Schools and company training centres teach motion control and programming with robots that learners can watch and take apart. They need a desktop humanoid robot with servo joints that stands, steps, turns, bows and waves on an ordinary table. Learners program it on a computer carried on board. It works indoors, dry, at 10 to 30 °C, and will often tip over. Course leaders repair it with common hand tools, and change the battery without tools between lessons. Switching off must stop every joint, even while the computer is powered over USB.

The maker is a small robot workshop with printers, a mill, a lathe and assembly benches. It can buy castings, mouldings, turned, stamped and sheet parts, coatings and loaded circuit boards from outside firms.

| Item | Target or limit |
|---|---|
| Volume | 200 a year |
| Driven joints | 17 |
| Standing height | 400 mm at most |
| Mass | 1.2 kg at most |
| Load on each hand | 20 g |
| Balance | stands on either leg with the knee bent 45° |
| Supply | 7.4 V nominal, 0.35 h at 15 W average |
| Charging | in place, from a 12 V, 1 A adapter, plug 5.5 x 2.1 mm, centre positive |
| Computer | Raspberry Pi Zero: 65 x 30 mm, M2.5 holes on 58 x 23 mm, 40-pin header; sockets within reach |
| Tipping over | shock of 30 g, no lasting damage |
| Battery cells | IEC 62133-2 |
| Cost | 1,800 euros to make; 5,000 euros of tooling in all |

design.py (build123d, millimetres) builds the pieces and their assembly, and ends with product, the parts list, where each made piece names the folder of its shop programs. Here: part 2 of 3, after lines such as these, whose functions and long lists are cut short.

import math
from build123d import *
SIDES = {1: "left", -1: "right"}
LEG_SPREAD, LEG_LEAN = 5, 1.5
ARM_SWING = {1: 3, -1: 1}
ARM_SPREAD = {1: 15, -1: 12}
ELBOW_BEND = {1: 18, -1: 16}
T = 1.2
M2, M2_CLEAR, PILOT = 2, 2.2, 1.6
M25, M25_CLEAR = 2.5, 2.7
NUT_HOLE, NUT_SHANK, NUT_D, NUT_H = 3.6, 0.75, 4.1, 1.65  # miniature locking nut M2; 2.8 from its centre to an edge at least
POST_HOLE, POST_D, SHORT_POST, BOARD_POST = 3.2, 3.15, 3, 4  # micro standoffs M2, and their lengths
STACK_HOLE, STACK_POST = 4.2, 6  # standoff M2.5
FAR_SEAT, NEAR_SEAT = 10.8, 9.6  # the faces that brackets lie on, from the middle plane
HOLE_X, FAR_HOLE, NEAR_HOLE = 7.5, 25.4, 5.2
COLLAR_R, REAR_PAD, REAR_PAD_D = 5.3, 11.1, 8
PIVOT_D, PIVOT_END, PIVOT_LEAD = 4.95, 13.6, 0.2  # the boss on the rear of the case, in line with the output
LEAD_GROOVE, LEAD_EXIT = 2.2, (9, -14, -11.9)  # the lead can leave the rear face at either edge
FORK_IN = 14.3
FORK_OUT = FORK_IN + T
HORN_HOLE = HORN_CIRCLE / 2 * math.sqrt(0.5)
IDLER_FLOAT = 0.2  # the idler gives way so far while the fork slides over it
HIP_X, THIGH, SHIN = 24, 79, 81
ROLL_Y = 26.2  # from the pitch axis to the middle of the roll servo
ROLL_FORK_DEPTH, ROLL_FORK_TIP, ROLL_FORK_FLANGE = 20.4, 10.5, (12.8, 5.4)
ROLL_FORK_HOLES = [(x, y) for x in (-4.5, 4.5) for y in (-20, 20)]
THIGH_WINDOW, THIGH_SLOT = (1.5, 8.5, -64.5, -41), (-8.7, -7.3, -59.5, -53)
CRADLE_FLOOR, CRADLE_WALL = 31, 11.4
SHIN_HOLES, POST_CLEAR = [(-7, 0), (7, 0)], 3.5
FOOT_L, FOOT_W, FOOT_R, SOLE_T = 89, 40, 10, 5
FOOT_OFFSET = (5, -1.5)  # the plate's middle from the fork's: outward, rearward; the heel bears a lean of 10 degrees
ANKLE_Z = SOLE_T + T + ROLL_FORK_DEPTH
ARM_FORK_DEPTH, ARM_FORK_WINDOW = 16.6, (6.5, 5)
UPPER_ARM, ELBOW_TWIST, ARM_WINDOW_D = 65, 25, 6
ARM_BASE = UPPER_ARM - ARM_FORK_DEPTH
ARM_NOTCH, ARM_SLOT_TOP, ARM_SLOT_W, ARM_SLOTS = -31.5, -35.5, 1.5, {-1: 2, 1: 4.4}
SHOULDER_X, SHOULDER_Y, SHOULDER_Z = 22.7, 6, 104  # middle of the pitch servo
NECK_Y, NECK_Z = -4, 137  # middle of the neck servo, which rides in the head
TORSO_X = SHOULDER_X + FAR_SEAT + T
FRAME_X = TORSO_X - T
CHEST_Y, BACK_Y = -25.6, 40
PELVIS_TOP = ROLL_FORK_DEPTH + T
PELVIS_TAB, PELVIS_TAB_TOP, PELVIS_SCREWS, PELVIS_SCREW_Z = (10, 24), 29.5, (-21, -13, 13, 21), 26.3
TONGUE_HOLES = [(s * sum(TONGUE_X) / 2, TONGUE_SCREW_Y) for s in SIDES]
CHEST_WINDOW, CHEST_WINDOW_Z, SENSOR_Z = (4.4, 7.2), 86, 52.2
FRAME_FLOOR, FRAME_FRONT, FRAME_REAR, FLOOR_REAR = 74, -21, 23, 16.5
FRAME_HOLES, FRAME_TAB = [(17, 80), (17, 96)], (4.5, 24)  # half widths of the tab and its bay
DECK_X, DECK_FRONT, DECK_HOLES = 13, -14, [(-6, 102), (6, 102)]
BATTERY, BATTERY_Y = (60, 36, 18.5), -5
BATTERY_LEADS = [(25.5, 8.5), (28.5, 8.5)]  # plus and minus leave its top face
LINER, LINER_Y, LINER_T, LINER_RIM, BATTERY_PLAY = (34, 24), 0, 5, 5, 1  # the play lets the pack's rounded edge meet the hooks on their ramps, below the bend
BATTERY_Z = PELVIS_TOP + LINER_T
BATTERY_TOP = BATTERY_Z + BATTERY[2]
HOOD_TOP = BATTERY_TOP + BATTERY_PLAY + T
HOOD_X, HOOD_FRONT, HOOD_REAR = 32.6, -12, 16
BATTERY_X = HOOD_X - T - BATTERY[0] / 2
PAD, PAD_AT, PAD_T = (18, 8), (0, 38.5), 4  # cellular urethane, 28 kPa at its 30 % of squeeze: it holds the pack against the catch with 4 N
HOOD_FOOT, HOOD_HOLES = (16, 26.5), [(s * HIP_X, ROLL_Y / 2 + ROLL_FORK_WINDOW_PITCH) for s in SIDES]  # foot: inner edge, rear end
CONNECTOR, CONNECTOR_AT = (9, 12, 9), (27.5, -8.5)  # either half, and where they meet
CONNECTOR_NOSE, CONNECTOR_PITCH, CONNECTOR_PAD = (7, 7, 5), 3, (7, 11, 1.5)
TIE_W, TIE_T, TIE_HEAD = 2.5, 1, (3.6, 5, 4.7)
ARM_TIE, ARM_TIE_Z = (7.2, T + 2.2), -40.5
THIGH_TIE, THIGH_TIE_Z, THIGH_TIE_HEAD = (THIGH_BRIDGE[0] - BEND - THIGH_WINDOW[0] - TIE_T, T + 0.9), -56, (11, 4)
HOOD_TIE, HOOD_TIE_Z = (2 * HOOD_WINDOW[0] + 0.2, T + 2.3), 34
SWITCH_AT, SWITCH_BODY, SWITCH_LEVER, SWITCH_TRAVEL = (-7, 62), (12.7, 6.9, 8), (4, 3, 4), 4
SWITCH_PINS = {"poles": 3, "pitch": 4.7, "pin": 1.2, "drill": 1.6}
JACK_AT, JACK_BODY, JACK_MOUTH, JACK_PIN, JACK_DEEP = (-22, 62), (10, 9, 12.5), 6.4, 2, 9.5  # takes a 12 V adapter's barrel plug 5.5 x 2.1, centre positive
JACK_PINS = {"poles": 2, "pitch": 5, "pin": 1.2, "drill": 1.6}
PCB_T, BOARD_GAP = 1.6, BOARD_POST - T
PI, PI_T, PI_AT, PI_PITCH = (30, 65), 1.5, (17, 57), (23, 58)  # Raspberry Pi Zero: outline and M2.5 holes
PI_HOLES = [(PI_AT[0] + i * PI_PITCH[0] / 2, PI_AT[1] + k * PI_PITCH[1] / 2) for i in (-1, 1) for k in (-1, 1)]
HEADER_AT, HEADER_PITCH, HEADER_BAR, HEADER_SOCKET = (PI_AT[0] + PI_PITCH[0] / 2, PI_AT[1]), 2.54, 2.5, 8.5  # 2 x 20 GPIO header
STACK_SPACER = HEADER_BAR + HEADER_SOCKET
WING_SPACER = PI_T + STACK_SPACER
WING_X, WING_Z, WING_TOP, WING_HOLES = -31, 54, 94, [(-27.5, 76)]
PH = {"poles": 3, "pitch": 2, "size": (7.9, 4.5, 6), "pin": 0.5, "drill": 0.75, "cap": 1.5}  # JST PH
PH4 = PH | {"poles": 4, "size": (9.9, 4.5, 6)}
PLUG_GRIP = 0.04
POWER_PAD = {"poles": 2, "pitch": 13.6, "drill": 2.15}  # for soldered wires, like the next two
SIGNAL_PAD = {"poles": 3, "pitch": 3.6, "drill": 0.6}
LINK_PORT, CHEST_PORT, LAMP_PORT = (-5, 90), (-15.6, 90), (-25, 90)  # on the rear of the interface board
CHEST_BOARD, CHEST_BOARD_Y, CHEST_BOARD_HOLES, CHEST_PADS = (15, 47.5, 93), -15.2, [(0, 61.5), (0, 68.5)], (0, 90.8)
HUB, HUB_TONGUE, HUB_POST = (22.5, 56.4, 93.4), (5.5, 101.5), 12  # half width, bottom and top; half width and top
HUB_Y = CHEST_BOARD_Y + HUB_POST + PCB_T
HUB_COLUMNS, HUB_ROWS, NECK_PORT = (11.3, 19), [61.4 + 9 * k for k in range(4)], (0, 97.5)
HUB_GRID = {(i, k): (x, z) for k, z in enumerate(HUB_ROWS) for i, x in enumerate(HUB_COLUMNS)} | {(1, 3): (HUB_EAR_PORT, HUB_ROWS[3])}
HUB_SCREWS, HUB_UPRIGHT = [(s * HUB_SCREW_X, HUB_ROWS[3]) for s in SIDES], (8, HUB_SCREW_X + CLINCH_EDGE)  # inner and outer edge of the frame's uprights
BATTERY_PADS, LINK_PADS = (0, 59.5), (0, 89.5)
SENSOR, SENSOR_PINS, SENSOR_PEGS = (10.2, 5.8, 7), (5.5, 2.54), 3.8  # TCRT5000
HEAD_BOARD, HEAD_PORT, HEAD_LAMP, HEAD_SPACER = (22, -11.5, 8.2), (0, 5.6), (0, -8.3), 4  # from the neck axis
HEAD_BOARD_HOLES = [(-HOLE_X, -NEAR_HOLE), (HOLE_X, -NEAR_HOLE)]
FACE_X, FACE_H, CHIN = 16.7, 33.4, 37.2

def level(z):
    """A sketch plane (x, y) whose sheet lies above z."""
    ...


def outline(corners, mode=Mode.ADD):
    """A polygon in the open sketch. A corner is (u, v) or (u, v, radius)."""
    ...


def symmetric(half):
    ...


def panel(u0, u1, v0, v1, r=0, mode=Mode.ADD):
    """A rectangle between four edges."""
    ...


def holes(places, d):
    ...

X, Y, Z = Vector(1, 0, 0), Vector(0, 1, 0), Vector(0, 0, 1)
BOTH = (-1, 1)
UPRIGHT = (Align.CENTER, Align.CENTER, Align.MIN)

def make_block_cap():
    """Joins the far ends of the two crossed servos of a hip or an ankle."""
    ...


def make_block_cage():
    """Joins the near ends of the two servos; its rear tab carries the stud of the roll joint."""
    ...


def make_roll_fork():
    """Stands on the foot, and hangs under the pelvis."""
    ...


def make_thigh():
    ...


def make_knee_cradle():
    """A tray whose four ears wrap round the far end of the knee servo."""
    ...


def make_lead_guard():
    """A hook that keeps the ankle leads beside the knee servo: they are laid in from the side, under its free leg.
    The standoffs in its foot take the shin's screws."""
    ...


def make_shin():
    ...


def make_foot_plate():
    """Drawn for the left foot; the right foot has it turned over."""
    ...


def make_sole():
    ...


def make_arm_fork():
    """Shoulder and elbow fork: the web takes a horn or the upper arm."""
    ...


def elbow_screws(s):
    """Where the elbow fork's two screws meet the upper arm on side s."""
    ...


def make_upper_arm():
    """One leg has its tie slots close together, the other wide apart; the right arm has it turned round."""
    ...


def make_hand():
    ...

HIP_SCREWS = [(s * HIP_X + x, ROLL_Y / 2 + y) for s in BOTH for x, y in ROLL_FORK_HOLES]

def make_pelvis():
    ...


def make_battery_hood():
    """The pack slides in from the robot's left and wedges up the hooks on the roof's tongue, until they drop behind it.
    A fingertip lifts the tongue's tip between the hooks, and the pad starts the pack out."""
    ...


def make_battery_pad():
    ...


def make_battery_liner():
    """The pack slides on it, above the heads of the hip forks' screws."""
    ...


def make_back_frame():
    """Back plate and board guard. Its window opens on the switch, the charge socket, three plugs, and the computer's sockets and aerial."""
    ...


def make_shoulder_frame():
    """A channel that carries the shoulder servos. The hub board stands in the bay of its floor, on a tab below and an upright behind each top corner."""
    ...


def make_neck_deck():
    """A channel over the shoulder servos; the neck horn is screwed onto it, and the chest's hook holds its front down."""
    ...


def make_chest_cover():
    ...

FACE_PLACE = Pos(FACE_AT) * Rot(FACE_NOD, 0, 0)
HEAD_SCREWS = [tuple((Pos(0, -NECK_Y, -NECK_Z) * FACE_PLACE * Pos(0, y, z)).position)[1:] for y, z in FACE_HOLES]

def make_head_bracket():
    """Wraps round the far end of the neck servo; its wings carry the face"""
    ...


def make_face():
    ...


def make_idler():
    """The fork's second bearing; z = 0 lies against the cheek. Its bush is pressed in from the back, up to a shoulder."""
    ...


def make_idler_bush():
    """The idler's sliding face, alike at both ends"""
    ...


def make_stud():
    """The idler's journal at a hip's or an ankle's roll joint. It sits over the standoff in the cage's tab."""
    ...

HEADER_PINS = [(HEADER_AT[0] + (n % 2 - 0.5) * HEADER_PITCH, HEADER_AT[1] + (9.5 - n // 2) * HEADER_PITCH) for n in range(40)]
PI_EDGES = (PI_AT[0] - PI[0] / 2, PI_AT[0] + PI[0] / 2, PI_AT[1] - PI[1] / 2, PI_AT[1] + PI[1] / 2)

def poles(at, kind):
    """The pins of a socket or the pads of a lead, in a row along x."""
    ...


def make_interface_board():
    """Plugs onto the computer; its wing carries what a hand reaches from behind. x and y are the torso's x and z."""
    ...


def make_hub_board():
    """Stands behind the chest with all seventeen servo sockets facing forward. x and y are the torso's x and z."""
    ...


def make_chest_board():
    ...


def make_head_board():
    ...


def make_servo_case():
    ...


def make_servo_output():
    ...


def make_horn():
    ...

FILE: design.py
def make_screw(d, length, head_d, head_h):
    """A cross-recessed screw; z = 0 is the face under its head."""
    with BuildPart() as screw:
        with BuildSketch(Plane.XZ):
            outline([(0, -length), (0.38 * d, -length), (d / 2, 0.12 * d - length), (d / 2, 0), (head_d / 2, 0), (head_d / 2, 0.4 * head_h), (0.32 * head_d, head_h), (0, head_h)])
        revolve(axis=Axis.Z)
        with BuildSketch(level(head_h)):
            Rectangle(0.5 * head_d, 0.22 * d)
            Rectangle(0.22 * d, 0.5 * head_d)
        extrude(amount=-0.8 * head_h, mode=Mode.SUBTRACT)
    return screw.part


def make_spacer(bore, outside, length):
    with BuildPart() as spacer:
        Cylinder(outside / 2, length, align=UPRIGHT)
        chamfer(spacer.edges().filter_by(GeomType.CIRCLE), 0.2)
        Hole(bore / 2)
    return spacer.part


def make_clinch_nut():
    """z = 0 lies on the sheet."""
    with BuildPart() as nut:
        Cylinder(NUT_D / 2, NUT_H, align=UPRIGHT)
        chamfer(nut.edges().sort_by(Axis.Z)[-1], 0.3)
        Cylinder(NUT_HOLE / 2, NUT_SHANK, align=(Align.CENTER, Align.CENTER, Align.MAX))
        Hole(M2 / 2)
    return nut.part


def make_standoff(thread, hole, barrel, length):
    """As clinched: its head lies flush in the sheet's far face, at z = 0."""
    with BuildPart() as standoff:
        Cylinder(barrel / 2, length, align=UPRIGHT)
        Cylinder(hole / 2, T, align=UPRIGHT)
        Hole(thread / 2)
    return standoff.part


def make_lock_nut():
    """ISO 10511 M2."""
    with BuildPart() as nut:
        with BuildSketch():
            RegularPolygon(2, 6, major_radius=False)
        extrude(amount=1.6)
        Cylinder(1.8, 2.2, align=UPRIGHT)
        Hole(M2 / 2)
    return nut.part


def make_hub_post():
    """Male-female hexagon standoff M2; z = 0 lies on the hub board."""
    with BuildPart() as post:
        with BuildSketch():
            RegularPolygon(2, 6, major_radius=False)
        extrude(amount=HUB_POST)
        Cylinder(M2 / 2, BOARD_POST, align=(Align.CENTER, Align.CENTER, Align.MAX))
        with Locations((0, 0, HUB_POST)):
            Hole(M2 / 2, 5)
    return post.part


def make_tie(length, width, head_at=(0, 0)):
    """Drawn closed round a room of length x width that starts at the origin; its head lies at the end toward -x, or head_at from there."""
    with BuildPart() as tie:
        with BuildSketch():
            panel(-TIE_T, length + TIE_T, -TIE_T, width + TIE_T, TIE_T + 0.2)
            panel(0, length, 0, width, 0.2, Mode.SUBTRACT)
        extrude(amount=TIE_W / 2, both=True)
        with Locations((head_at[0], width + TIE_T + head_at[1], 0)):
            Box(*TIE_HEAD, align=(Align.MAX, Align.MAX, Align.CENTER))
    return tie.part


def make_battery():
    with BuildPart() as pack:
        Box(*BATTERY, align=UPRIGHT)
        fillet(pack.edges(), 1.2)
        for s in BOTH:
            with BuildSketch(Plane.YZ.offset(s * BATTERY[0] / 2)):
                panel(4 - BATTERY[1] / 2, BATTERY[1] / 2 - 3, 2.5, BATTERY[2] - 2.5, 1)
            extrude(amount=0.4, both=True, mode=Mode.SUBTRACT)
    return pack.part


def connector_half(s):
    """The body of the socket (s = -1) or the plug (1), in the open part. They meet at y = 0, and their top is z = 0."""
    width, length, height = CONNECTOR
    with BuildSketch(Plane.XZ) as section:
        outline(symmetric([(width / 2 - 2, -height), (width / 2, 2 - height), (width / 2, 0)]))
    extrude(section.sketch, amount=length, dir=s * Y)
    with Locations((0, 0, -height / 2)):
        Box(CONNECTOR_NOSE[0] + (s > 0) * PLUG_GRIP, *CONNECTOR_NOSE[1:], align=(Align.CENTER, Align.MAX, Align.CENTER), mode=Mode.ADD if s > 0 else Mode.SUBTRACT)


def make_connector():
    with BuildPart() as socket:
        connector_half(-1)
    return socket.part


def make_battery_plug():
    width, length, height = CONNECTOR
    with BuildPart() as plug:
        connector_half(1)
        with BuildSketch(level(-height / 2)):  # latch
            outline([(width / 2, -3), (width / 2 + 0.8, -3), (width / 2 + 1.6, length - 4), (width / 2 + 0.8, length - 4), (width / 2, 3)])
        extrude(amount=1.5, both=True)
    return plug.part


def make_connector_pad():
    """Hook and loop, mated. The connector is peeled off it and drawn out of the open side, to be parted with both hands."""
    with BuildPart() as pad:
        Box(*CONNECTOR_PAD, align=(Align.CENTER, Align.MAX, Align.MIN))
    return pad.part


def tabs(kind):
    """The flat pins of a part that stands on a board at z = 0, in the open part."""
    with Locations(*poles((0, 0), kind)):
        Box(kind["pin"], 0.4, 2 * PCB_T, align=(Align.CENTER, Align.CENTER, Align.MAX))


def make_switch_housing():
    with BuildPart() as housing:
        Box(*SWITCH_BODY, align=UPRIGHT)
        with Locations((0, 0, SWITCH_BODY[2])):
            Box(SWITCH_LEVER[0] + SWITCH_TRAVEL + 0.2, SWITCH_LEVER[1] + 0.2, 2, mode=Mode.SUBTRACT)
        tabs(SWITCH_PINS)
    return housing.part


def make_switch_lever():
    """Drawn off, at the -x end of its travel."""
    length, width, height = SWITCH_LEVER
    with BuildPart() as lever:
        with Locations((-SWITCH_TRAVEL / 2, 0, SWITCH_BODY[2] - 0.95)):
            Box(length, width, height + 0.95, align=UPRIGHT)
    return lever.part


def make_charge_socket():
    height = JACK_BODY[2]
    with BuildPart() as socket:
        Box(*JACK_BODY, align=UPRIGHT)
        with Locations((0, 0, height - JACK_DEEP)):
            Cylinder(JACK_MOUTH / 2, JACK_DEEP, align=UPRIGHT, mode=Mode.SUBTRACT)
            Cylinder(JACK_PIN / 2, JACK_DEEP - 1, align=UPRIGHT)
        tabs(JACK_PINS)
    return socket.part


def make_computer():
    """x and y are the torso's x and z, as on the interface board."""
    x0, _, z0, z1 = PI_EDGES
    with BuildPart() as computer:
        with BuildSketch():
            panel(*PI_EDGES, 3)
            holes(PI_HOLES, 2.75)
        extrude(amount=PI_T)
        parts = [((x0 + 13, z1 - 26), (12, 12, 1.2)), ((x0 + 17, z1 - 7.5), (12, 11.5, 1.4)), ((x0 + 15, z0 + 2), (16, 3.5, 1.2)),  # processor, card, camera socket
                 ((x0 + 3.2, z1 - 12.4), (7.5, 11, 3.3)), ((x0 + 2, z1 - 41.4), (5.6, 8, 2.8)), ((x0 + 2, z1 - 54), (5.6, 8, 2.8))]  # HDMI, USB, power
        for place, size in parts:
            with Locations((*place, PI_T)):
                Box(*size, align=UPRIGHT)
    return computer.part


def make_computer_header():
    with BuildPart() as header:
        with Locations((*HEADER_AT, PI_T)):
            Box(2 * HEADER_PITCH, 20 * HEADER_PITCH, HEADER_BAR, align=UPRIGHT)
        with BuildSketch(level(PI_T + HEADER_BAR)):
            with Locations(*HEADER_PINS):
                Rectangle(0.64, 0.64)
        extrude(amount=6)
    return header.part


def make_header_socket():
    """Hangs under the interface board, in that board's coordinates."""
    with BuildPart() as socket:
        with Locations((*HEADER_AT, -HEADER_SOCKET)):
            Box(2 * HEADER_PITCH, 20 * HEADER_PITCH, HEADER_SOCKET, align=UPRIGHT)
        with Locations((HEADER_AT[0] + HEADER_PITCH, HEADER_AT[1], -HEADER_SOCKET / 2)), GridLocations(0, HEADER_PITCH, 1, 19):
            Box(0.8, 0.6, HEADER_SOCKET, mode=Mode.SUBTRACT)
        with BuildSketch(level(-HEADER_SOCKET)):
            with Locations(*HEADER_PINS):
                Rectangle(0.66, 0.66)
        extrude(amount=6.5, mode=Mode.SUBTRACT)
        with BuildSketch():
            with Locations(*HEADER_PINS):
                Rectangle(0.6, 0.6)
        extrude(amount=PCB_T + 1)
    return socket.part


def make_jst_socket(kind):
    """A shrouded socket with a key slot; its poles lie along y and z = 0 is the board's top."""
    length, width, height = kind["size"]
    with BuildPart() as socket:
        Box(width, length, height, align=UPRIGHT)
        with Locations((0, 0, 2)):
            Box(width - 1, length - 1.2, height, align=UPRIGHT, mode=Mode.SUBTRACT)
        with Locations((width / 2, 0, 2)):
            Box(1.2, kind["pitch"], height, align=UPRIGHT, mode=Mode.SUBTRACT)
        with BuildSketch(), GridLocations(0, kind["pitch"], 1, kind["poles"]):
            Rectangle(kind["pin"], kind["pin"])
        extrude(amount=-PCB_T - 1)
    return socket.part


def make_jst_plug(kind):
    """The keyed housing of a lead, seated in its socket."""
    length, width, height = kind["size"]
    with BuildPart() as plug:
        with Locations((0, 0, 2)):
            Box(width - 1 + PLUG_GRIP, length - 1.2, height - 2, align=UPRIGHT)
        with Locations((width / 2 - 0.5, 0, 2)):
            Box(1, kind["pitch"] - 0.2, height - 2, align=UPRIGHT)
        with Locations((0, 0, height)):
            Box(width, length, kind["cap"], align=UPRIGHT)
        with Locations((0, 0, height + kind["cap"])), GridLocations(0, kind["pitch"], 1, kind["poles"]):
            Box(0.7 * kind["pitch"], 0.7 * kind["pitch"], 1, mode=Mode.SUBTRACT)
    return plug.part


def make_reflex_sensor():
    """Infrared lamp and phototransistor side by side; z = 0 is the board's top."""
    length, width, height = SENSOR
    with BuildPart() as sensor:
        Box(*SENSOR, align=UPRIGHT)
        with Locations((0, 0, height)), GridLocations(length / 2 - 0.5, 0, 2, 1):
            Cylinder(2, 3.2, mode=Mode.SUBTRACT)
        with Locations((0, 0, height - 1.7)), GridLocations(length / 2 - 0.5, 0, 2, 1):
            Sphere(1.5)
        with BuildSketch():
            with GridLocations(*SENSOR_PINS, 2, 2):
                Rectangle(0.5, 0.5)
            with GridLocations(0, SENSOR_PEGS, 1, 2):
                Circle(0.9)
        extrude(amount=-PCB_T - 1)
    return sensor.part


# ---------------------------------------------------------------- where the copies go, and in what order

places, bodies, joins, joints, drives, order, frames = {}, {"torso": []}, [], [], [], [], {}


def seat(parent, at=(0, 0, 0), z=Z, y=None):
    """A place in parent with the given z and y directions."""
    z = Vector(z)
    y = Vector(y) if y is not None else Y if abs(z.Y) < 0.5 else Z
    return parent * Location(Plane(at, x_dir=y.cross(z), z_dir=z))


def point(place, *at):
    return [round(v, 3) for v in (place * Pos(*at)).position]


def way(place, direction):
    return [round(v, 5) for v in (place * Pos(direction)).position - place.position]


def copy(piece, body, place):
    places.setdefault(piece, []).append(place)
    bodies.setdefault(body, []).append(name := f"{piece}-{len(places[piece])}")
    return name


def put(steps, names, place=None, direction=Z, travel=40):
    """The next step: names come in from direction, as seen in place."""
    names = names if isinstance(names, list) else [names]
    steps.append({"put": names, "from": way(place, direction), "travel": travel} if steps else {"put": names})
    return names[0]


def group(name):
    """Starts a unit that is built aside."""
    return {"group": name, "steps": []}


def fit(steps, unit, place=None, direction=Z, travel=60):
    """Puts a finished unit in."""
    order.append(unit)
    put(steps, "@" + unit["group"], place, direction, travel)


def screws(steps, piece, body, parent, points, out, travel=10):
    """Screws whose heads bear at points and look toward out."""
    put(steps, [copy(piece, body, seat(parent, at, out)) for at in points], parent, out, travel)


def clinch(steps, piece, host, body, parent, points, out, side=1):
    """Presses fasteners into host, with their bodies toward out. Nuts come from that side, standoffs (side -1) from the other."""
    # They hold by the sheet that flows into their undercut, not by a tight fit
    names = [copy(piece, body, seat(parent, at, out)) for at in points]
    put(steps, names, parent, side * out, 3 if side > 0 else 7)
    joins.extend([name, host, "press"] for name in names)


def tie(steps, piece, host, body, place):
    steps.append({"put": [name := copy(piece, body, place)], "in_place": "tied"})
    joins.append([name, host, "tie"])


def case_screws(steps, body, case, faces, y=-FAR_HOLE, height=FAR_SEAT, xs=BOTH):
    for s in faces:
        screws(steps, "Case screw", body, case, [(k * HOLE_X, y, s * (height + T)) for k in xs], s * Z)


class Axle:
    """One driven joint. case is the servo's place; hub is the horn's, with y toward the fork's tip; rear is the idler's."""

    def __init__(self, name, on, moves, holder, case, hub, axis, limits, pose=0, rear=None, after=None):
        self.name, self.holder, self.driven = name, holder, moves if holder == on else on
        self.case, self.hub, self.rear = case, hub, rear or hub * Rot(0, 180, 0)
        self.on_tab = rear is not None
        self.servo = [copy("Servo case", holder, case), copy("Servo output", self.driven, hub)]
        joints.append({"name": name, "type": "hinge", "on": on, "moves": moves, "at": point(hub), "axis": axis, "range": [a - pose for a in limits]} | ({"after": after} if after else {}))
        drives.append({"joint": name, "by": self.servo, "rated": 0.38, "peak": 0.64, "speed": 545, "brake": False})

    def horn(self, steps):
        joins.append([put(steps, copy("Horn", self.driven, self.hub), self.hub, Z, 8), self.servo[1], "press"])

    def bearings(self, steps):
        """Horn and idler stay on by themselves, and nothing stands above their faces until the fork is over them."""
        self.horn(steps)
        if self.on_tab:
            put(steps, copy("Stud", self.holder, self.rear * Pos(0, 0, REAR_PAD)), self.rear, Z, 8)
        idler = group(f"{self.name} idler")
        disc = put(idler["steps"], copy("Idler", self.driven, self.rear * Pos(0, 0, FORK_IN)))
        bush = put(idler["steps"], copy("Idler bush", self.driven, self.rear * Pos(0, 0, REAR_PAD + IDLER_FLOAT)), self.rear, -Z, 4)
        joins.append([bush, disc, "press"])
        fit(steps, idler, self.rear, Z, 8)
        screws(steps, "Wafer screw" if self.on_tab else "Pivot screw", self.holder, self.rear, [(0, 0, PIVOT_END)], Z, 8)

    def close_fork(self, steps):
        for place in (self.hub, self.rear):
            screws(steps, "Horn screw", self.driven, place, [(k * HORN_HOLE, HORN_HOLE, FORK_OUT) for k in BOTH], Z, 6)
        screws(steps, "Centre screw", self.driven, self.hub, [(0, 0, FORK_IN)], Z, 8)

    def close_web(self, steps):
        screws(steps, "Horn screw", self.driven, self.hub, [(i * HORN_HOLE, k * HORN_HOLE, FORK_OUT) for i in BOTH for k in BOTH], Z, 6)
        screws(steps, "Centre screw", self.driven, self.hub, [(0, 0, FORK_IN)], Z, 8)


# The ranges below are the controller's, from the straight pose
LEG = THIGH + SHIN
TORSO = Pos(0, -LEG * math.sin(math.radians(LEG_LEAN)), ANKLE_Z + LEG * math.cos(math.radians(LEG_LEAN)) * math.cos(math.radians(LEG_SPREAD)))
frames["torso"] = frames["head"] = TORSO


def cross_block(body, place, pitch, roll):
    """A hip or an ankle: two servos between cap and cage."""
    unit = group(body)
    steps = unit["steps"]
    put(steps, copy("Block cap", body, place))
    put(steps, pitch.servo, place, -Z)
    case_screws(steps, body, pitch.case, BOTH)
    put(steps, roll.servo, place, -Z)
    case_screws(steps, body, roll.case, [1])
    cage = group(f"{body} cage")
    host = put(cage["steps"], copy("Block cage", body, place))
    clinch(cage["steps"], "Short standoff", host, body, place, [(0, REAR_PAD - T, 0)], Y, -1)
    fit(steps, cage, place, -Z, 40)
    case_screws(steps, body, roll.case, [1], NEAR_HOLE, NEAR_SEAT)
    for s in BOTH:
        screws(steps, "Case screw", body, place, [(s * (NEAR_SEAT + T), -HOLE_X, -NEAR_HOLE)], s * X)
    pitch.bearings(steps)
    roll.bearings(steps)
    return unit


def roll_fork(steps, body, place):
    host = put(steps, copy("Roll fork", body, place))
    clinch(steps, "Clinch nut", host, body, place, [(x, y, T - ROLL_FORK_DEPTH) for x, y in ROLL_FORK_HOLES], Z)


def leg(s):
    """Gives the five joints from the hip down, and the leg as a unit."""
    name = SIDES[s]
    hip, thigh, shin, ankle, foot = (f"{name} {link}" for link in ("hip", "thigh", "shin", "ankle", "foot"))
    pelvis = TORSO * Pos(s * HIP_X, 0, 0)
    H = frames[hip] = pelvis * Rot(0, -s * LEG_SPREAD, 0)
    U = frames[thigh] = H * Rot(LEG_LEAN, 0, 0)
    K = frames[shin] = U * Pos(0, 0, -THIGH)
    A = frames[ankle] = K * Pos(0, 0, -SHIN) * Rot(-LEG_LEAN, 0, 0)
    F = frames[foot] = A * Rot(0, s * LEG_SPREAD, 0)
    inward, turned = -s * X, Rot(0, 0, 90 - 90 * s)
    # The leg goes through its whole roll only with the arm lifted and the other leg swung out of its way.
    # Past 45 degrees of hip pitch the thigh nears the hip fork's front cheek, so the controller takes 0.6 degrees off the outward roll for each further one.
    hip_roll = Axle(f"{name} hip roll", "torso", hip, hip, seat(H, ROLL_Y * Y, Y, Z), seat(pelvis, ROLL_Y * Y, Y, -Z), way(H, -s * Y), (-10, 45), LEG_SPREAD, seat(pelvis, z=-Y, y=-Z),
                    {f"{name} shoulder roll": 45, f"{SIDES[-s]} hip roll": 10})
    hip_pitch = Axle(f"{name} hip pitch", hip, thigh, hip, seat(H, z=inward, y=Z), seat(U, z=inward, y=Z), way(H, -X), (-30, 90), -LEG_LEAN)
    knee = Axle(f"{name} knee", thigh, shin, shin, seat(K, z=inward, y=Z), seat(K, z=inward, y=-Z), way(K, X), (0, 120))
    ankle_pitch = Axle(f"{name} ankle pitch", shin, ankle, ankle, seat(A, z=inward, y=-Z), seat(K, -SHIN * Z, inward, -Z), way(A, -X), (-55, 55), LEG_LEAN)
    ankle_roll = Axle(f"{name} ankle roll", ankle, foot, ankle, seat(A, -ROLL_Y * Y, -Y, -Z), seat(F, -ROLL_Y * Y, -Y, Z), way(A, s * Y), (-25, 25), LEG_SPREAD, seat(F, z=Y, y=Z))

    foot_unit = group(foot)
    steps, fork = foot_unit["steps"], F * Pos(0, -ROLL_Y / 2, 0)
    roll_fork(steps, foot, fork * turned)
    layer = lambda z, t: fork * Pos(s * FOOT_OFFSET[0], FOOT_OFFSET[1], z - ANKLE_Z + t / 2) * Rot(0, 90 - 90 * s, 0) * Pos(0, 0, -t / 2)
    plate = put(steps, copy("Foot plate", foot, layer(SOLE_T, T)), F, -Z, 10)
    screws(steps, "Sheet screw", foot, fork, [(x, y, SOLE_T - ANKLE_Z) for x, y in ROLL_FORK_HOLES], -Z)
    joins.append([put(steps, copy("Sole", foot, layer(0, SOLE_T)), F, -Z, 10), plate, "glue"])

    shin_unit = group(shin)
    steps = shin_unit["steps"]
    put(steps, copy("Knee cradle", shin, K * turned))
    put(steps, knee.servo, K, Z)
    case_screws(steps, shin, knee.case, BOTH)
    guard = group(f"{shin} guard")
    host = put(guard["steps"], copy("Lead guard", shin, K * turned))
    clinch(guard["steps"], "Short standoff", host, shin, K, [(x, y, 2 * T - CRADLE_FLOOR) for x, y in SHIN_HOLES], -Z, -1)
    fit(steps, guard, K, s * X, 40)
    put(steps, copy("Shin", shin, K), K, -Z, 10)
    # Both heads span the holes round the standoffs, and are flat enough for the ankle's cap to pass
    screws(steps, "Wafer screw", shin, K, [(x, y, -CRADLE_FLOOR - T) for x, y in SHIN_HOLES], -Z)
    knee.bearings(steps)

    unit = group(f"{name} leg")
    steps = unit["steps"]
    fit(steps, cross_block(ankle, A, ankle_pitch, ankle_roll))
    fit(steps, foot_unit, F, -Z)
    ankle_roll.close_fork(steps)
    fit(steps, shin_unit, K, Z)
    ankle_pitch.close_fork(steps)
    host = put(steps, copy("Thigh", thigh, U), U, Z)
    knee.close_fork(steps)
    tie_at = (s * (FORK_OUT - T / 2 + THIGH_TIE[1] / 2), THIGH_WINDOW[0] + TIE_T + 0.05, THIGH_TIE_Z)  # through the window, round the three leads and the cheek's rear edge
    tie(steps, "Thigh tie", host, thigh, seat(U, tie_at, s * Z, -s * X))
    fit(steps, cross_block(hip, H * Rot(180, 0, 0), hip_pitch, hip_roll), U, Z)
    hip_pitch.close_fork(steps)
    hanger = group(f"{hip} fork")
    roll_fork(hanger["steps"], "torso", pelvis * Pos(0, ROLL_Y / 2, 0) * Rot(0, 180, 0) * turned)
    fit(steps, hanger, pelvis, Z, 40)
    hip_roll.close_fork(steps)
    return hip_roll, hip_pitch, knee, ankle_pitch, ankle_roll, unit


def arm(s):
    """Gives the three joints from the shoulder down, and the arm from its roll servo on as a unit."""
    name = SIDES[s]
    shoulder, upper, fore = (f"{name} {link}" for link in ("shoulder", "upper arm", "forearm"))
    root = TORSO * Pos(s * SHOULDER_X, SHOULDER_Y, SHOULDER_Z)
    S = frames[shoulder] = root * Rot(ARM_SWING[s], 0, 0) * Pos(s * (FORK_IN + ARM_FORK_DEPTH), 0, 0)
    U = frames[upper] = S * Rot(0, -s * ARM_SPREAD[s], 0)
    E = frames[f"{name} elbow fork"] = U * Pos(0, 0, -UPPER_ARM) * Rot(0, 0, -s * ELBOW_TWIST)
    F = frames[fore] = E * Rot(-ELBOW_BEND[s], 0, 0)
    pitch = Axle(f"{name} shoulder pitch", "torso", shoulder, "torso", seat(root, z=s * X, y=Y), seat(root * Rot(ARM_SWING[s], 0, 0), z=s * X, y=Y), way(root, -X), (-140, 140), -ARM_SWING[s])
    # The hanging arm meets the torso 1 degree in; it goes the whole 10 when it is raised forward.
    roll = Axle(f"{name} shoulder roll", shoulder, upper, upper, seat(U, z=-Y, y=Z), seat(S, z=-Y, y=s * X), way(S, -s * Y), (-10, 150), ARM_SPREAD[s],
                after={f"{name} shoulder pitch": 90})
    elbow = Axle(f"{name} elbow", upper, fore, fore, seat(F, z=s * X, y=Z), seat(E, z=s * X, y=-Z), way(E, -X), (0, 110), ELBOW_BEND[s])

    fore_unit = group(fore)
    steps = fore_unit["steps"]
    put(steps, copy("Hand", fore, F))
    put(steps, elbow.servo, F, Z)
    case_screws(steps, fore, elbow.case, BOTH)
    elbow.bearings(steps)

    unit = group(f"{name} arm")
    steps = unit["steps"]
    host = put(steps, copy("Upper arm", upper, U * Rot(0, 0, 90 - 90 * s)))
    put(steps, copy("Arm fork", upper, E), U, -Z, 10)
    screws(steps, "Sheet screw", upper, U, [(x, y, -ARM_BASE - T) for x, y in elbow_screws(s)], -Z)
    put(steps, [copy("Lock nut", upper, U * Pos(x, y, T - ARM_BASE)) for x, y in elbow_screws(s)], U, Z, 5)
    put(steps, roll.servo, U, Z)
    case_screws(steps, upper, roll.case, BOTH)
    roll.bearings(steps)
    fit(steps, fore_unit, E, -Z)
    elbow.close_fork(steps)
    slot = ARM_SLOTS[s] + ARM_SLOT_W / 2 - 0.1  # the tie goes through the rear leg's inner slot and round its edge
    tie(steps, "Arm tie", host, upper, U * Pos(0, FAR_SEAT - 0.05, ARM_TIE_Z) * Rot(0, 90 - 90 * s, 0) * Pos(-slot - ARM_TIE[0], 0, 0))
    return pitch, roll, elbow, unit


def populate(piece, place, parts, body="torso"):
    """A board with the bought parts that are soldered into it: (piece, place on the board, side that it comes from)."""
    unit = group(f"{piece.lower()} {len(places.get(piece, [])) + 1}")
    board = put(unit["steps"], copy(piece, body, place))
    names = [put(unit["steps"], copy(part, body, place * at), place, direction, 8) for part, at, direction in parts]
    joins.extend([name, board, "solder"] for name in names)
    return unit, names


def plug_in(steps, piece, socket, place, travel=6, body="torso"):
    # A plug comes on the end of its lead, and is held by its ribs and its contacts
    joins.append([put(steps, copy(piece, body, place), place, Z, travel), socket, "press"])


def standing(at, turn=-90):
    """The place of a socket on a board's top."""
    return Pos(*at, PCB_T) * Rot(0, 0, turn)


def hanging(at, turn=-90):
    """The place of a part on a board's underside."""
    return Pos(*at) * Rot(180, 0, 0) * Rot(0, 0, turn)


def facing_front(y):
    """The place of an upright board whose underside lies at y."""
    return seat(TORSO, (0, y, 0), -Y, Z)


legs, arms = {s: leg(s) for s in SIDES}, {s: arm(s) for s in SIDES}
NECK = TORSO * Pos(0, NECK_Y, NECK_Z)
neck = Axle("neck", "torso", "head", "head", seat(NECK, z=-Z, y=-Y), seat(NECK, z=-Z), way(TORSO, Z), (-90, 90))
main = []

# Battery hood
hood_unit = group("battery hood")
steps = hood_unit["steps"]
hood = put(steps, copy("Battery hood", "torso", TORSO))
joins.append([put(steps, copy("Battery pad", "torso", seat(TORSO, (T - HOOD_X, *PAD_AT), X, Z)), TORSO, X, 8), hood, "glue"])

# Back frame, with computer and interface board
PI_PLACE, INTERFACE = facing_front(BACK_Y - STACK_POST), facing_front(BACK_Y - STACK_POST - WING_SPACER)
interface_unit, (link_socket, chest_socket, lamp_socket, *_) = populate("Interface board", INTERFACE, [
    ("Link socket", hanging(LINK_PORT), -Z), ("Lead socket", hanging(CHEST_PORT), -Z), ("Lead socket", hanging(LAMP_PORT), -Z),
    ("Charge socket", hanging(JACK_AT, 0), -Z), ("Header socket", Pos(), -Z)])
SWITCH = INTERFACE * hanging(SWITCH_AT, 0)
switch = [copy("Switch housing", "torso", SWITCH), copy("Switch lever", "switch lever", SWITCH)]
joins.append([put(interface_unit["steps"], switch, SWITCH, Z, 8), "Interface board-1", "solder"])
joints.append({"name": "main switch", "type": "slide", "on": "torso", "moves": "switch lever", "at": point(SWITCH, 0, 0, SWITCH_BODY[2]), "axis": way(SWITCH, X),
               "range": [0, SWITCH_TRAVEL], "holds_by": switch})

back_unit = group("back")
steps = back_unit["steps"]
back = put(steps, copy("Back frame", "torso", TORSO))
clinch(steps, "Stack standoff", back, "torso", TORSO, [(x, BACK_Y, z) for x, z in PI_HOLES + WING_HOLES], -Y, -1)
put(steps, [copy("Computer", "torso", PI_PLACE), copy("Computer header", "torso", PI_PLACE)], TORSO, -Y)
put(steps, [copy("Stack spacer", "torso", PI_PLACE * Pos(x, z, PI_T)) for x, z in PI_HOLES], TORSO, -Y)
put(steps, [copy("Wing spacer", "torso", INTERFACE * Pos(x, z, -WING_SPACER)) for x, z in WING_HOLES], TORSO, -Y)
fit(steps, interface_unit, TORSO, -Y)
screws(steps, "Stack screw", "torso", INTERFACE, [(x, z, PCB_T) for x, z in PI_HOLES + WING_HOLES], Z, 25)

# Shoulder frame, with the shoulder servos
shoulder_unit = group("shoulders")
steps = shoulder_unit["steps"]
shoulders = put(steps, copy("Shoulder frame", "torso", TORSO))
HUB_PLACE, CHEST_PLACE = facing_front(HUB_Y), facing_front(CHEST_BOARD_Y)
clinch(steps, "Board standoff", shoulders, "torso", HUB_PLACE, [(x, y, -BOARD_POST) for x, y in CHEST_BOARD_HOLES + HUB_SCREWS], Z, -1)
for s in SIDES:
    clinch(steps, "Clinch nut", shoulders, "torso", TORSO, [(s * (FRAME_X - T), y, z) for y, z in FRAME_HOLES], -s * X)
for pitch, *_ in arms.values():
    put(steps, pitch.servo, TORSO, -Y, 50)
    case_screws(steps, "torso", pitch.case, [1], NEAR_HOLE, NEAR_SEAT)
    pitch.horn(steps)

# Hub board: the column and the row of each servo's socket
LEG_PORTS = {"hip roll": (1, 0), "hip pitch": (1, 1), "knee": (0, 1), "ankle pitch": (0, 0), "ankle roll": (0, 2)}
ARM_PORTS = {"shoulder pitch": (0, 3), "shoulder roll": (1, 3), "elbow": (1, 2)}
ports = {f"{SIDES[s]} {name}": standing((s * HUB_GRID[cell][0], HUB_GRID[cell][1]), 90 - 90 * s) for s in SIDES for name, cell in (LEG_PORTS | ARM_PORTS).items()}
ports["neck"] = standing(NECK_PORT)
hub_unit, hub_sockets = populate("Hub board", HUB_PLACE, [("Lead socket", port, Z) for port in ports.values()])


def connect(*names):
    """Plugs the leads of these servos into the hub, from the open front."""
    for name in names:
        plug_in(main, "Lead plug", hub_sockets[list(ports).index(name)], HUB_PLACE * ports[name])


# Head, on its deck
deck_unit = group("deck")
deck = put(deck_unit["steps"], copy("Neck deck", "torso", TORSO))
clinch(deck_unit["steps"], "Clinch nut", deck, "torso", TORSO, [(x, BACK_Y - 2 * T, z) for x, z in DECK_HOLES], -Y)

head_unit = group("head")
steps = head_unit["steps"]
bracket = put(steps, copy("Head bracket", "head", NECK))
for s in SIDES:
    clinch(steps, "Clinch nut", bracket, "head", NECK, [(s * (FACE_X - 2 * T), y, z) for y, z in HEAD_SCREWS], -s * X)
put(steps, neck.servo, TORSO, -Y)
case_screws(steps, "head", neck.case, BOTH)
neck.horn(steps)
fit(steps, deck_unit, TORSO, -Z, 10)
neck.close_web(steps)
HEAD_PLACE = NECK * Pos(0, 0, NEAR_SEAT + HEAD_SPACER)
lamp_unit, (head_socket,) = populate("Head board", HEAD_PLACE, [("Lead socket", standing(HEAD_PORT), Z)], "head")
put(steps, [copy("Head spacer", "head", HEAD_PLACE * Pos(x, y, -HEAD_SPACER)) for x, y in HEAD_BOARD_HOLES], TORSO, Z, 8)
fit(steps, lamp_unit, TORSO, Z, 8)
screws(steps, "Head board screw", "head", HEAD_PLACE, [(x, y, PCB_T) for x, y in HEAD_BOARD_HOLES], Z, 12)
plug_in(steps, "Lead plug", head_socket, HEAD_PLACE * standing(HEAD_PORT), body="head")
put(steps, copy("Face", "head", TORSO * FACE_PLACE), TORSO, -Y, 50)
for s in SIDES:
    screws(steps, "Sheet screw", "head", NECK, [(s * FACE_X, y, z) for y, z in HEAD_SCREWS], s * X)

# Chest cover
chest_unit = group("chest")
chest = put(chest_unit["steps"], copy("Chest cover", "torso", TORSO))
clinch(chest_unit["steps"], "Clinch nut", chest, "torso", TORSO, [(x, y, PELVIS_TOP + T) for x, y in TONGUE_HOLES], Z)

# Final assembly. Every lead is plugged in once both its ends are mounted, and the chest closes last.
pelvis = put(main, copy("Pelvis", "torso", TORSO))
clinch(main, "Clinch nut", pelvis, "torso", TORSO, [(x, y, ROLL_FORK_DEPTH) for x, y in HOOD_HOLES], -Z)
clinch(main, "Clinch nut", pelvis, "torso", TORSO, [(x, BACK_Y - 2 * T, PELVIS_SCREW_Z) for x in PELVIS_SCREWS], -Y)
for s in SIDES:
    fit(main, legs[s][-1], TORSO, -Z, 20)
screws(main, "Sheet screw", "torso", TORSO, [(x, y, PELVIS_TOP) for x, y in HIP_SCREWS], Z, 6)
joins.append([put(main, copy("Battery liner", "torso", TORSO * Pos(0, LINER_Y, PELVIS_TOP)), TORSO, Z, 8), pelvis, "glue"])
fit(main, hood_unit, TORSO, Z, 20)
screws(main, "Sheet screw", "torso", TORSO, [(x, y, PELVIS_TOP + T) for x, y in HOOD_HOLES], Z)
fit(main, back_unit, TORSO, Z, 50)
screws(main, "Sheet screw", "torso", TORSO, [(x, BACK_Y, PELVIS_SCREW_Z) for x in PELVIS_SCREWS], Y)
tie(main, "Hood tie", hood, "torso", TORSO * Pos(-HOOD_TIE[0] / 2, HOOD_REAR - T - 0.05, HOOD_TIE_Z))
fit(main, shoulder_unit, TORSO, -Y, 70)
for s in SIDES:
    screws(main, "Sheet screw", "torso", TORSO, [(s * TORSO_X, y, z) for y, z in FRAME_HOLES], s * X)
fit(main, hub_unit, HUB_PLACE, Z, 40)  # the link and the battery's socket come with it, on their wires
screws(main, "Hub post", "torso", HUB_PLACE, [(x, y, PCB_T) for x, y in CHEST_BOARD_HOLES], Z)
screws(main, "Board screw", "torso", HUB_PLACE, [(x, y, PCB_T) for x, y in HUB_SCREWS], Z)
plug_in(main, "Link plug", link_socket, INTERFACE * hanging(LINK_PORT))
CONNECTOR_PLACE = TORSO * Pos(*CONNECTOR_AT, FRAME_FLOOR - CONNECTOR_PAD[2])
pad = put(main, copy("Connector pad", "torso", CONNECTOR_PLACE), TORSO, -Z, 8)
connector = put(main, copy("Battery connector", "torso", CONNECTOR_PLACE), TORSO, -Z, 8)
joins.extend([[pad, shoulders, "glue"], [connector, pad, "glue"]])
connect(*(f"{name} {joint}" for name in SIDES.values() for joint in (*LEG_PORTS, "shoulder pitch")))
fit(main, populate("Chest board", CHEST_PLACE, [("Reflex sensor", Pos(0, SENSOR_Z, PCB_T), Z)])[0], CHEST_PLACE, Z, 12)
screws(main, "Board screw", "torso", CHEST_PLACE, [(x, y, PCB_T) for x, y in CHEST_BOARD_HOLES], Z)
plug_in(main, "Lead plug", chest_socket, INTERFACE * hanging(CHEST_PORT))
fit(main, head_unit, TORSO, Z, 30)
screws(main, "Sheet screw", "torso", TORSO, [(x, BACK_Y, z) for x, z in DECK_HOLES], Y)
plug_in(main, "Lead plug", lamp_socket, INTERFACE * hanging(LAMP_PORT))
connect("neck")
joins.append([put(main, copy("Battery", "torso", TORSO * Pos(BATTERY_X, BATTERY_Y, BATTERY_Z)), TORSO, X, 70), hood, "snap"])
main.append({"put": [plug := copy("Battery plug", "torso", CONNECTOR_PLACE)], "path": [[0, CONNECTOR_NOSE[1] + 1, 0], [25, 0, 0]]})
joins.append([plug, connector, "press"])
for s, (pitch, roll, _, unit) in arms.items():
    put(main, copy("Arm fork", pitch.driven, seat(frames[pitch.driven], z=-s * X, y=Z)), TORSO, s * X, 10)
    pitch.close_web(main)
    fit(main, unit, frames[pitch.driven], s * X, 40)
    roll.close_fork(main)
    connect(f"{SIDES[s]} shoulder roll", f"{SIDES[s]} elbow")
fit(main, chest_unit, TORSO, -Y, 20)
screws(main, "Sheet screw", "torso", TORSO, [(x, y, ROLL_FORK_DEPTH) for x, y in TONGUE_HOLES], -Z)
for pitch, *_ in arms.values():
    case_screws(main, "torso", pitch.case, [1])
order.extend(main)

# ---------------------------------------------------------------- cables
# Battery rail: 2S pack, 7.4 V (8.4 when full; the servos' rating is such a pack's nominal voltage), 24 A. Red and black leads, 25 A connector, hub board, 25 A fuse F1.
# Servo rail: battery rail through Q1 on the hub board. Seventeen stalled servos draw 17 x 1.2 = 20.4 A.
#   Each has its own H-bridge and potentiometer, its own resettable 1.5 A fuse on the hub, and one three-core lead with a 2 A plug:
#   hip roll, hip pitch, knee, ankle pitch, ankle roll, shoulder pitch, shoulder roll and elbow of both sides, and the neck.
#   The third core is the serial bus from buffer U3. The servos have no brakes.
# Logic rail: battery rail through a resettable 1.5 A fuse, the four-core link and the 3 A main switch; 0.5 A.
#   The hub's Q1 conducts only while the switched side of the main switch feeds the link's fourth core. In OFF the switch drains that side,
#   so it cuts the servos even while the computer runs on USB. The computer can cut them too, but cannot turn them on.
# Charge rail: 12 V, 1 A adapter (9.5 to 20 V will do) at the charge socket, resettable fuse, clamp, reverse diode, charger U7.
#   That gives the pack 0.77 A up to 8.4 V and ends after 3 h; it joins ahead of the switch.
# 5 V rail: converter U1, 2 A. Through an ideal diode, which blocks the USB's 5 V, the computer (header).
# 3.3 V rail: regulator U2 on the computer's 5 V, 0.6 A. Bus buffer, battery monitor, motion sensor, the chest lamp and reflex sensor (chest board lead),
#   and the head lamp (head board lead). These two leads have the same plug and the same pin-out: ground, signal, 3.3 V.

CORE, WIRE = 0.9, 2.2  # diameters over 0.13 and 1.5 mm2; the last is PTFE wire, which bears the fuse's 25 A
LAY, CORE_STEP = 26, 6.5  # a lead's cores twist once in LAY
GREY, BLACK, RED = "#55565a plastic", "black plastic", "#b0202c plastic"
LEG_LANE_Y, LEG_LANE_Z = HOOD_REAR + 1.2, HUB[1] - 3.2  # the ten leg leads rise side by side, tied to the back of the hood, and cross it clear of the tongue's lift
LEG_FANS = {"ankle roll": (9.8, 10.5), "ankle pitch": (12, 3.5), "knee": (14.2, 7.5), "hip pitch": (16.4, 7.5), "hip roll": (18.6, 3.5)}  # x under the hub, and the bow up to the plug

# The loops behind hips, shoulders, elbows and neck are the slack for their whole ranges. At knee and ankle the leads pass outside the circle that the cheek sweeps.
# The points that each cable passes, link by link, on the left side. The head's are in the torso's coordinates
ROUTES = {
    "ankle roll": {"ankle": [(10, -14.5, 7.5), (11, -15, 1.5), (13, -17, -4.5), (16, -16, -7), (20, -11.5, -6), (20, -5, 2)],
                   "shin": [(19.5, -1, -68), (17.5, -1, -56), (17.5, -1.5, -43.5), (17.5, -1.2, -33), (15, -1.2, -25.5), (14, -2, -18), (15.5, -2.5, -14.5), (20.5, -3, -10)],
                   "thigh": [(21.5, 0, -67.5), (16.5, 3, -63.5), (14.9, 3.6, THIGH_TIE_Z), (14, 3.5, -50), (0.5, 9.5, -50.5), (-12, 24, -57), (-24, 30, -48), (-24.5, 26.5, -27.5)],
                   "torso": [(3, 11, -7), (7, -3, -0.5), (2.5, -7, 9), (1, -1.5, 14), (1.2, 10, 14.5), (0.5, 15.5, 17.5), (1, LEG_LANE_Y, 29)]},
    "ankle pitch": {"ankle": [(12, -12, 8.5), (12, -13.5, 1.5), (12, -14, -5.5), (14.5, -12, -9), (18, -9, -8.5), (17.5, -2.5, -1.5)],
                    "shin": [(18, 1.5, -72), (18, 2.5, -60), (17.5, 0.5, -44), (18, 1.5, -33), (15, 0.5, -24.5), (14, 0, -17.5), (16, -1, -14.5), (19.5, -0.5, -9.5)],
                    "thigh": [(20.5, 4.5, -70), (17, 5, -65.5), (14.9, 5.5, THIGH_TIE_Z), (13.5, 6, -49.5), (1, 14, -52), (-11, 26, -59), (-24, 32, -48), (-22, 28, -27)],
                    "torso": [(1.5, 13, -6.5), (2.5, -2.5, -4.5), (6.5, -9.5, 3.5), (5.5, -4, 13.5), (3.5, 5.5, 16), (2.5, 16.5, 18), (3, LEG_LANE_Y, 29)]},
    "knee": {"shin": [(12.5, -10, -11), (14.5, -13, -7), (18.5, -13, -1.5), (18.5, -5.5, 2)],
             "thigh": [(19, 7, -72.5), (16.5, 6.5, -64.5), (14.9, 7.4, THIGH_TIE_Z), (14, 7.5, -46.5), (0, 14.5, -50), (-12, 27, -55), (-20, 30.5, -45.5), (-20, 27, -25.5)],
             "torso": [(8, 10, -7), (4.5, 2.5, 2.5), (3.5, 7.5, 7), (4.5, 17.5, 20.5), (5, LEG_LANE_Y, 25)]},
    "hip pitch": {"hip": [(12, 9.5, -7), (12.5, 11.5, 3), (9, 9.5, 12), (-2.5, -2, 15)],
                  "torso": [(10, -5, 13.5), (5.5, -0.5, 9), (5, 8.5, 8.5), (5, 18.5, 18), (7, LEG_LANE_Y, 25.5)]},
    "hip roll": {"hip": [(-10, 14, -7), (-14, 15.5, -1.5)],
                 "torso": [(5, 23, -2.5), (4, 32.5, 3), (6, 30, 10.5), (8, 18, 14.5), (9, LEG_LANE_Y, 24.5)]},
    "shoulder pitch": {"torso": [(9, -4.5, 96), (8.5, -3, 99.5), (9, -7, 104), (8.5, -14, 100.5), (9.5, -15.5, 93)]},
    "shoulder roll": {"upper arm": [(-9.5, 13.5, -10), (-10.5, 18, -7.5)],
                      "torso": [(44, 32, 100), (39.5, 39, 95.5), (38, 25, 85), (38, 9, 82.5), (33, 1.5, 86), (31.2, -4.5, 86.5), (31.2, -12.5, 84), (26.5, -16.5, 86)]},
    "elbow": {"forearm": [(-12, 11, -9), (-13.5, 15.5, -5.5)],
              "elbow fork": [(-12, 25, 1), (-10, 21.5, 10.5)],
              "upper arm": [(-6, 14, -47), (-7.5, 13.1, ARM_TIE_Z), (-7.5, 14, -32.5)],
              "torso": [(57, 24, 83), (56.5, 35, 92.5), (50, 37.5, 102.5), (45.5, 30.5, 96.5), (44, 18, 84), (40.5, 4.5, 80), (33, -1.5, 82.5), (27.5, -8.5, 79), (27, -11, 78.5), (23, -14, 78.5)]},
    "neck": {"head": [(-10.5, 5, 151.5), (-12.5, 4.5, 155), (-11.5, 13.5, 160.5), (-6, 25, 158)],
             "torso": [(-9, 39, 151), (-15, 41, 136), (-16.5, 31, 122), (-12, 24, 109.5), (-3, 13, 107), (0, 1.5, 104), (0, -10.5, 107.5), (0, -14.5, 101.5)]},
    "head board": {"head": [(0, 7, 165.5), (-1, 24, 163)],
                   "torso": [(-8, 42, 153), (-17, 42, 136), (-19, 32, 121), (-22, 30, 105), (-24.5, 34, 95.5)]},
    "chest board": {"torso": [(3.5, -8.5, 92), (6.5, -5, 94.5), (7, 0, 95), (3, 9, 97), (-11, 19, 96.5), (-15.5, 28.5, 100), (-15.5, 33, 94)]},
    "link": {"torso": [(-2.5, 8, 91), (-5, 17.5, 95.5), (-5, 28.5, 100), (-5, 33, 94)]},
    "battery plus": {"torso": [(25.5, 12, 53.5), (25.5, 13.5, 58), (26, 11, 65.5)]},
    "battery minus": {"torso": [(28.5, 13, 55), (28.5, 14, 58), (29, 11.5, 65.5)]},
    "pigtail plus": {"torso": [(26, -15.5, 58.5), (26, -10.5, 55.5), (26, 0.5, 56), (15.5, 8, 58), (7.5, 2.5, 59.5)]},
    "pigtail minus": {"torso": [(29, -16, 59), (29.5, -11.5, 55.5), (28, 1.5, 56.5), (17, 11.5, 57), (1, 11, 58.5), (-6.5, 3, 59.5)]},
}


def mark(body, place, at, direction, spread=Vector()):
    """A point of a cable with its direction. At a terminal, that leads away from it, and spread goes from pole to pole."""
    return body, Vector(point(place, *at)), Vector(way(place, Vector(direction).normalized())), Vector(way(place, spread))


def plug_end(place, kind=PH, body="torso"):
    return mark(body, place, (0, 0, kind["size"][2] + kind["cap"] - 0.5), Z, Y * kind["pitch"])


def board_pad(place, at):
    """Wires are soldered in from a board's underside."""
    return mark("torso", place, (*at, 0), -Z, X * SIGNAL_PAD["pitch"])


def connector_end(pole, plug):
    """The battery's plug takes its wires from behind, the socket from below."""
    x, (_, length, height) = pole * CONNECTOR_PITCH / 2, CONNECTOR
    return mark("torso", CONNECTOR_PLACE, (x, length, -height / 2), Y) if plug else mark("torso", CONNECTOR_PLACE, (x, 3 - length, -height), -Z)


def route(name, s=1):
    links = {link: link if link in frames else f"{SIDES[s]} {link}" for link in ROUTES[name]}
    return [(frame.replace("elbow fork", "upper arm"), Vector(point(frames[frame], s * x, y, z))) for link, frame in links.items() for x, y, z in ROUTES[name][link]]


def over_hood(name, s):
    """From a leg lead's lane over the hood's roof, under the hub's edge, and in half an ellipse up to its plug."""
    lane, (fan, bow) = s * ROUTES[name]["torso"][-1][0], LEG_FANS[name]
    stop = Vector(point(TORSO.inverse(), *plug_end(HUB_PLACE * ports[f"{SIDES[s]} {name}"])[1])) - (Y + Z) * PH["pitch"]
    start, r = Vector(s * fan, stop.Y, LEG_LANE_Z), 4
    middle, half = (start + stop) / 2, (stop - start) / 2
    turns = [(math.cos(math.radians(a)), math.sin(math.radians(a))) for a in (0, 55, 110)]
    return [mark("torso", TORSO, (lane, LEG_LANE_Y, HOOD_TOP - 5), Z), mark("torso", TORSO, (lane, LEG_LANE_Y, LEG_LANE_Z - r), Z),
            mark("torso", TORSO, (lane, LEG_LANE_Y - r, LEG_LANE_Z), -Y), mark("torso", TORSO, (s * fan, HUB_Y - PCB_T, LEG_LANE_Z), -Y),
            *(mark("torso", TORSO, middle - half * cos - Y * bow * sin, half * sin - Y * bow * cos) for cos, sin in turns)]


def path(first, marks, last):
    """Where a mark has no direction, the cable runs along the circle through it and its neighbours."""
    marks, result = [first, *marks, (*last[:2], -last[2])], []
    for k, (body, at, *given) in enumerate(marks):
        if not given:
            a, b = at - marks[k - 1][1], marks[k + 1][1] - at
            given = [a * b.length ** 2 + b * a.length ** 2]
        result.append((body, at, given[0].normalized()))
    return result


def cable(d, finish, points):
    cables.append({"d": d, "finish": finish, "through": [[body, [round(v, 2) for v in at], [round(v, 3) for v in direction]] for body, at, direction in points]})


def lead(first, marks, last, cores=3):
    """Twisted cores, which fan out to the poles at the ends. Across the joints and in the torso they lie looser."""
    middle, points = path(first, marks, last), []
    for k, ((body, a, u), (other, b, v)) in enumerate(zip(middle, middle[1:])):
        reach = (b - a).length
        count = max(round(reach / CORE_STEP), 1) if body == other != "torso" and k else 1
        span = Edge.make_bezier(a, a + u * reach / 3, b - v * reach / 3, b)
        points += [(body, span @ (n / count), span % (n / count), min(reach / count, CORE_STEP)) for n in range(count)]
    for core in (k - (cores - 1) / 2 for k in range(cores)):
        out, through = Plane(first[1], z_dir=first[2]).x_dir.rotate(Axis((0, 0, 0), first[2]), 360 / cores * core), []
        for body, at, direction, step in points:
            out = (out - direction * out.dot(direction)).normalized()
            through.append((body, at + out * CORE / 2 / math.sin(math.pi / cores), direction))
            out = out.rotate(Axis((0, 0, 0), direction), 360 * step / LAY)
        if first[3].length:
            through[0] = (first[0], first[1] + first[3] * core, first[2])
        cable(CORE, GREY, [*through, (last[0], last[1] + last[3] * core, -last[2])])


def servo_lead(name, axle, marks):
    """The lead leaves the case at the edge that is nearer to its first mark."""
    exits = [mark(axle.holder, axle.case, (k * LEAD_EXIT[0], *LEAD_EXIT[1:]), Y) for k in BOTH]
    lead(min(exits, key=lambda e: (e[1] - marks[0][1]).length), marks, plug_end(HUB_PLACE * ports[name]))


cables = []
for s in SIDES:
    for name, axle in zip(LEG_PORTS, legs[s]):
        servo_lead(f"{SIDES[s]} {name}", axle, route(name, s) + over_hood(name, s))
    for name, axle in zip(ARM_PORTS, arms[s]):
        servo_lead(f"{SIDES[s]} {name}", axle, route(name, s))
servo_lead("neck", neck, route("neck"))
lead(board_pad(CHEST_PLACE, CHEST_PADS), route("chest board"), plug_end(INTERFACE * hanging(CHEST_PORT)))
lead(plug_end(HEAD_PLACE * standing(HEAD_PORT), body="head"), route("head board"), plug_end(INTERFACE * hanging(LAMP_PORT)))
lead(board_pad(HUB_PLACE, LINK_PADS), route("link"), plug_end(INTERFACE * hanging(LINK_PORT), PH4), PH4["poles"])
for pole, name, colour, terminal, pad in zip(BOTH, ("plus", "minus"), (RED, BLACK), BATTERY_LEADS, reversed(poles(BATTERY_PADS, POWER_PAD))):
    cable(WIRE, colour, path(mark("torso", TORSO, (*terminal, BATTERY_TOP), Z), route(f"battery {name}"), connector_end(pole, True)))
    cable(WIRE, colour, path(connector_end(pole, False), route(f"pigtail {name}"), board_pad(HUB_PLACE, pad)))


if __name__ == "__main__":
    def each(piece, shape):
        return [place * shape for place in places[piece]]

    assembly = Compound(children=[
        *each("Pelvis", make_pelvis()),  # Pelvis
        *each("Back frame", make_back_frame()),  # Back frame
        *each("Shoulder frame", make_shoulder_frame()),  # Shoulder frame
        *each("Chest cover", make_chest_cover()),  # Chest cover
        *each("Battery hood", make_battery_hood()),  # Battery hood
        *each("Battery pad", make_battery_pad()),  # Battery pad
        *each("Battery liner", make_battery_liner()),  # Battery liner
        *each("Neck deck", make_neck_deck()),  # Neck deck
        *each("Head bracket", make_head_bracket()),  # Head bracket
        *each("Face", make_face()),  # Face
        *each("Arm fork", make_arm_fork()),  # Arm fork
        *each("Upper arm", make_upper_arm()),  # Upper arm
        *each("Hand", make_hand()),  # Hand
        *each("Roll fork", make_roll_fork()),  # Roll fork
        *each("Block cap", make_block_cap()),  # Block cap
        *each("Block cage", make_block_cage()),  # Block cage
        *each("Thigh", make_thigh()),  # Thigh
        *each("Knee cradle", make_knee_cradle()),  # Knee cradle
        *each("Lead guard", make_lead_guard()),  # Lead guard
        *each("Shin", make_shin()),  # Shin
        *each("Foot plate", make_foot_plate()),  # Foot plate
        *each("Sole", make_sole()),  # Sole
        *each("Idler", make_idler()),  # Idler
        *each("Idler bush", make_idler_bush()),  # Idler bush
        *each("Stud", make_stud()),  # Stud
        *each("Interface board", make_interface_board()),  # Interface board
        *each("Hub board", make_hub_board()),  # Hub board
        *each("Chest board", make_chest_board()),  # Chest board
        *each("Head board", make_head_board()),  # Head board
        *each("Servo case", make_servo_case()),  # Servo case
        *each("Servo output", make_servo_output()),  # Servo output
        *each("Horn", make_horn()),  # Horn
        *each("Computer", make_computer()),  # Computer
        *each("Computer header", make_computer_header()),  # Computer header
        *each("Header socket", make_header_socket()),  # Header socket
        *each("Lead socket", make_jst_socket(PH)),  # Lead socket
        *each("Lead plug", make_jst_plug(PH)),  # Lead plug
        *each("Link socket", make_jst_socket(PH4)),  # Link socket
        *each("Link plug", make_jst_plug(PH4)),  # Link plug
        *each("Reflex sensor", make_reflex_sensor()),  # Reflex sensor
        *each("Battery", make_battery()),  # Battery
        *each("Battery connector", make_connector()),  # Battery connector
        *each("Battery plug", make_battery_plug()),  # Battery plug
        *each("Connector pad", make_connector_pad()),  # Connector pad
        *each("Switch housing", make_switch_housing()),  # Switch housing
        *each("Switch lever", make_switch_lever()),  # Switch lever
        *each("Charge socket", make_charge_socket()),  # Charge socket
        *each("Case screw", make_screw(M2, 6, 3, 0.6)),  # Case screw
        *each("Horn screw", make_screw(M2, 3.5, 3.5, 0.6)),  # Horn screw
        *each("Sheet screw", make_screw(M2, 5, 3.5, 0.6)),  # Sheet screw
        *each("Centre screw", make_screw(M2, 6, 5.8, 1.2)),  # Centre screw
        *each("Wafer screw", make_screw(M2, 3.5, 5.8, 0.5)),  # Wafer screw
        *each("Pivot screw", make_screw(M2, 6, 5.8, 0.5)),  # Pivot screw
        *each("Board screw", make_screw(M2, 5, 4, 1.6)),  # Board screw
        *each("Head board screw", make_screw(M2, 10, 4, 1.6)),  # Head board screw
        *each("Stack screw", make_screw(M25, 18, 4.5, 0.9)),  # Stack screw
        *each("Clinch nut", make_clinch_nut()),  # Clinch nut
        *each("Lock nut", make_lock_nut()),  # Lock nut
        *each("Short standoff", make_standoff(M2, POST_HOLE, POST_D, SHORT_POST)),  # Short standoff
        *each("Board standoff", make_standoff(M2, POST_HOLE, POST_D, BOARD_POST)),  # Board standoff
        *each("Stack standoff", make_standoff(M25, STACK_HOLE, STACK_HOLE, STACK_POST)),  # Stack standoff
        *each("Hub post", make_hub_post()),  # Hub post
        *each("Head spacer", make_spacer(M2_CLEAR, 4, HEAD_SPACER)),  # Head spacer
        *each("Stack spacer", make_spacer(M25_CLEAR, 5, STACK_SPACER)),  # Stack spacer
        *each("Wing spacer", make_spacer(M25_CLEAR, 5, WING_SPACER)),  # Wing spacer
        *each("Arm tie", make_tie(*ARM_TIE)),  # Arm tie
        *each("Thigh tie", make_tie(*THIGH_TIE, THIGH_TIE_HEAD)),  # Thigh tie
        *each("Hood tie", make_tie(*HOOD_TIE)),  # Hood tie
    ])

    def made(name, material, finish):
        return {name: {"folder": name.lower().replace(" ", "_"), "material": material, "finish": finish}}

    def screw(name, length, pitch, finish, d=M2):
        return {"bought": name, "material": "steel", "finish": finish, "threads": [{"male": True, "d": d, "pitch": pitch, "from": [0, 0, 0], "to": [0, 0, -length]}]}

    def spacer(size):
        return {"bought": f"round spacer {size}, nylon", "material": "PA6", "finish": "natural white nylon"}

    def tapped(z0, z1, points=((0, 0),)):
        return [{"male": False, "d": M2, "pitch": 0.4, "from": [x, y, z0], "to": [x, y, z1]} for x, y in points]

    def clinched(name, z0, z1):
        return {"bought": name, "material": "stainless steel 303", "finish": "stainless steel", "threads": tapped(z0, z1)}

    SERVO = "serial bus robot servo 35.8 x 19.6 x 25, metal gears, 7.4 V, 0.64 N m, 1.2 A stall (RS305CR)"
    COMPUTER = "single-board computer Raspberry Pi Zero WH, 5 V 1.2 W"
    MAIN_SWITCH = "slide switch SPDT, 12.7 x 6.9, 4 mm travel, lever 4, for circuit boards, 3 A"
    SHEET = ("Pelvis", "Back frame", "Shoulder frame", "Chest cover", "Battery hood", "Neck deck", "Head bracket", "Face", "Arm fork", "Upper arm", "Hand",
             "Roll fork", "Block cap", "Block cage", "Thigh", "Knee cradle", "Lead guard", "Shin", "Foot plate")

    SWAY, TILT = 16, 4  # the legs sway and the torso tilts, which brings the weight 9 mm inside one sole before the other lifts, and 14 after
    STAND = {drive["joint"]: 0 for drive in drives}
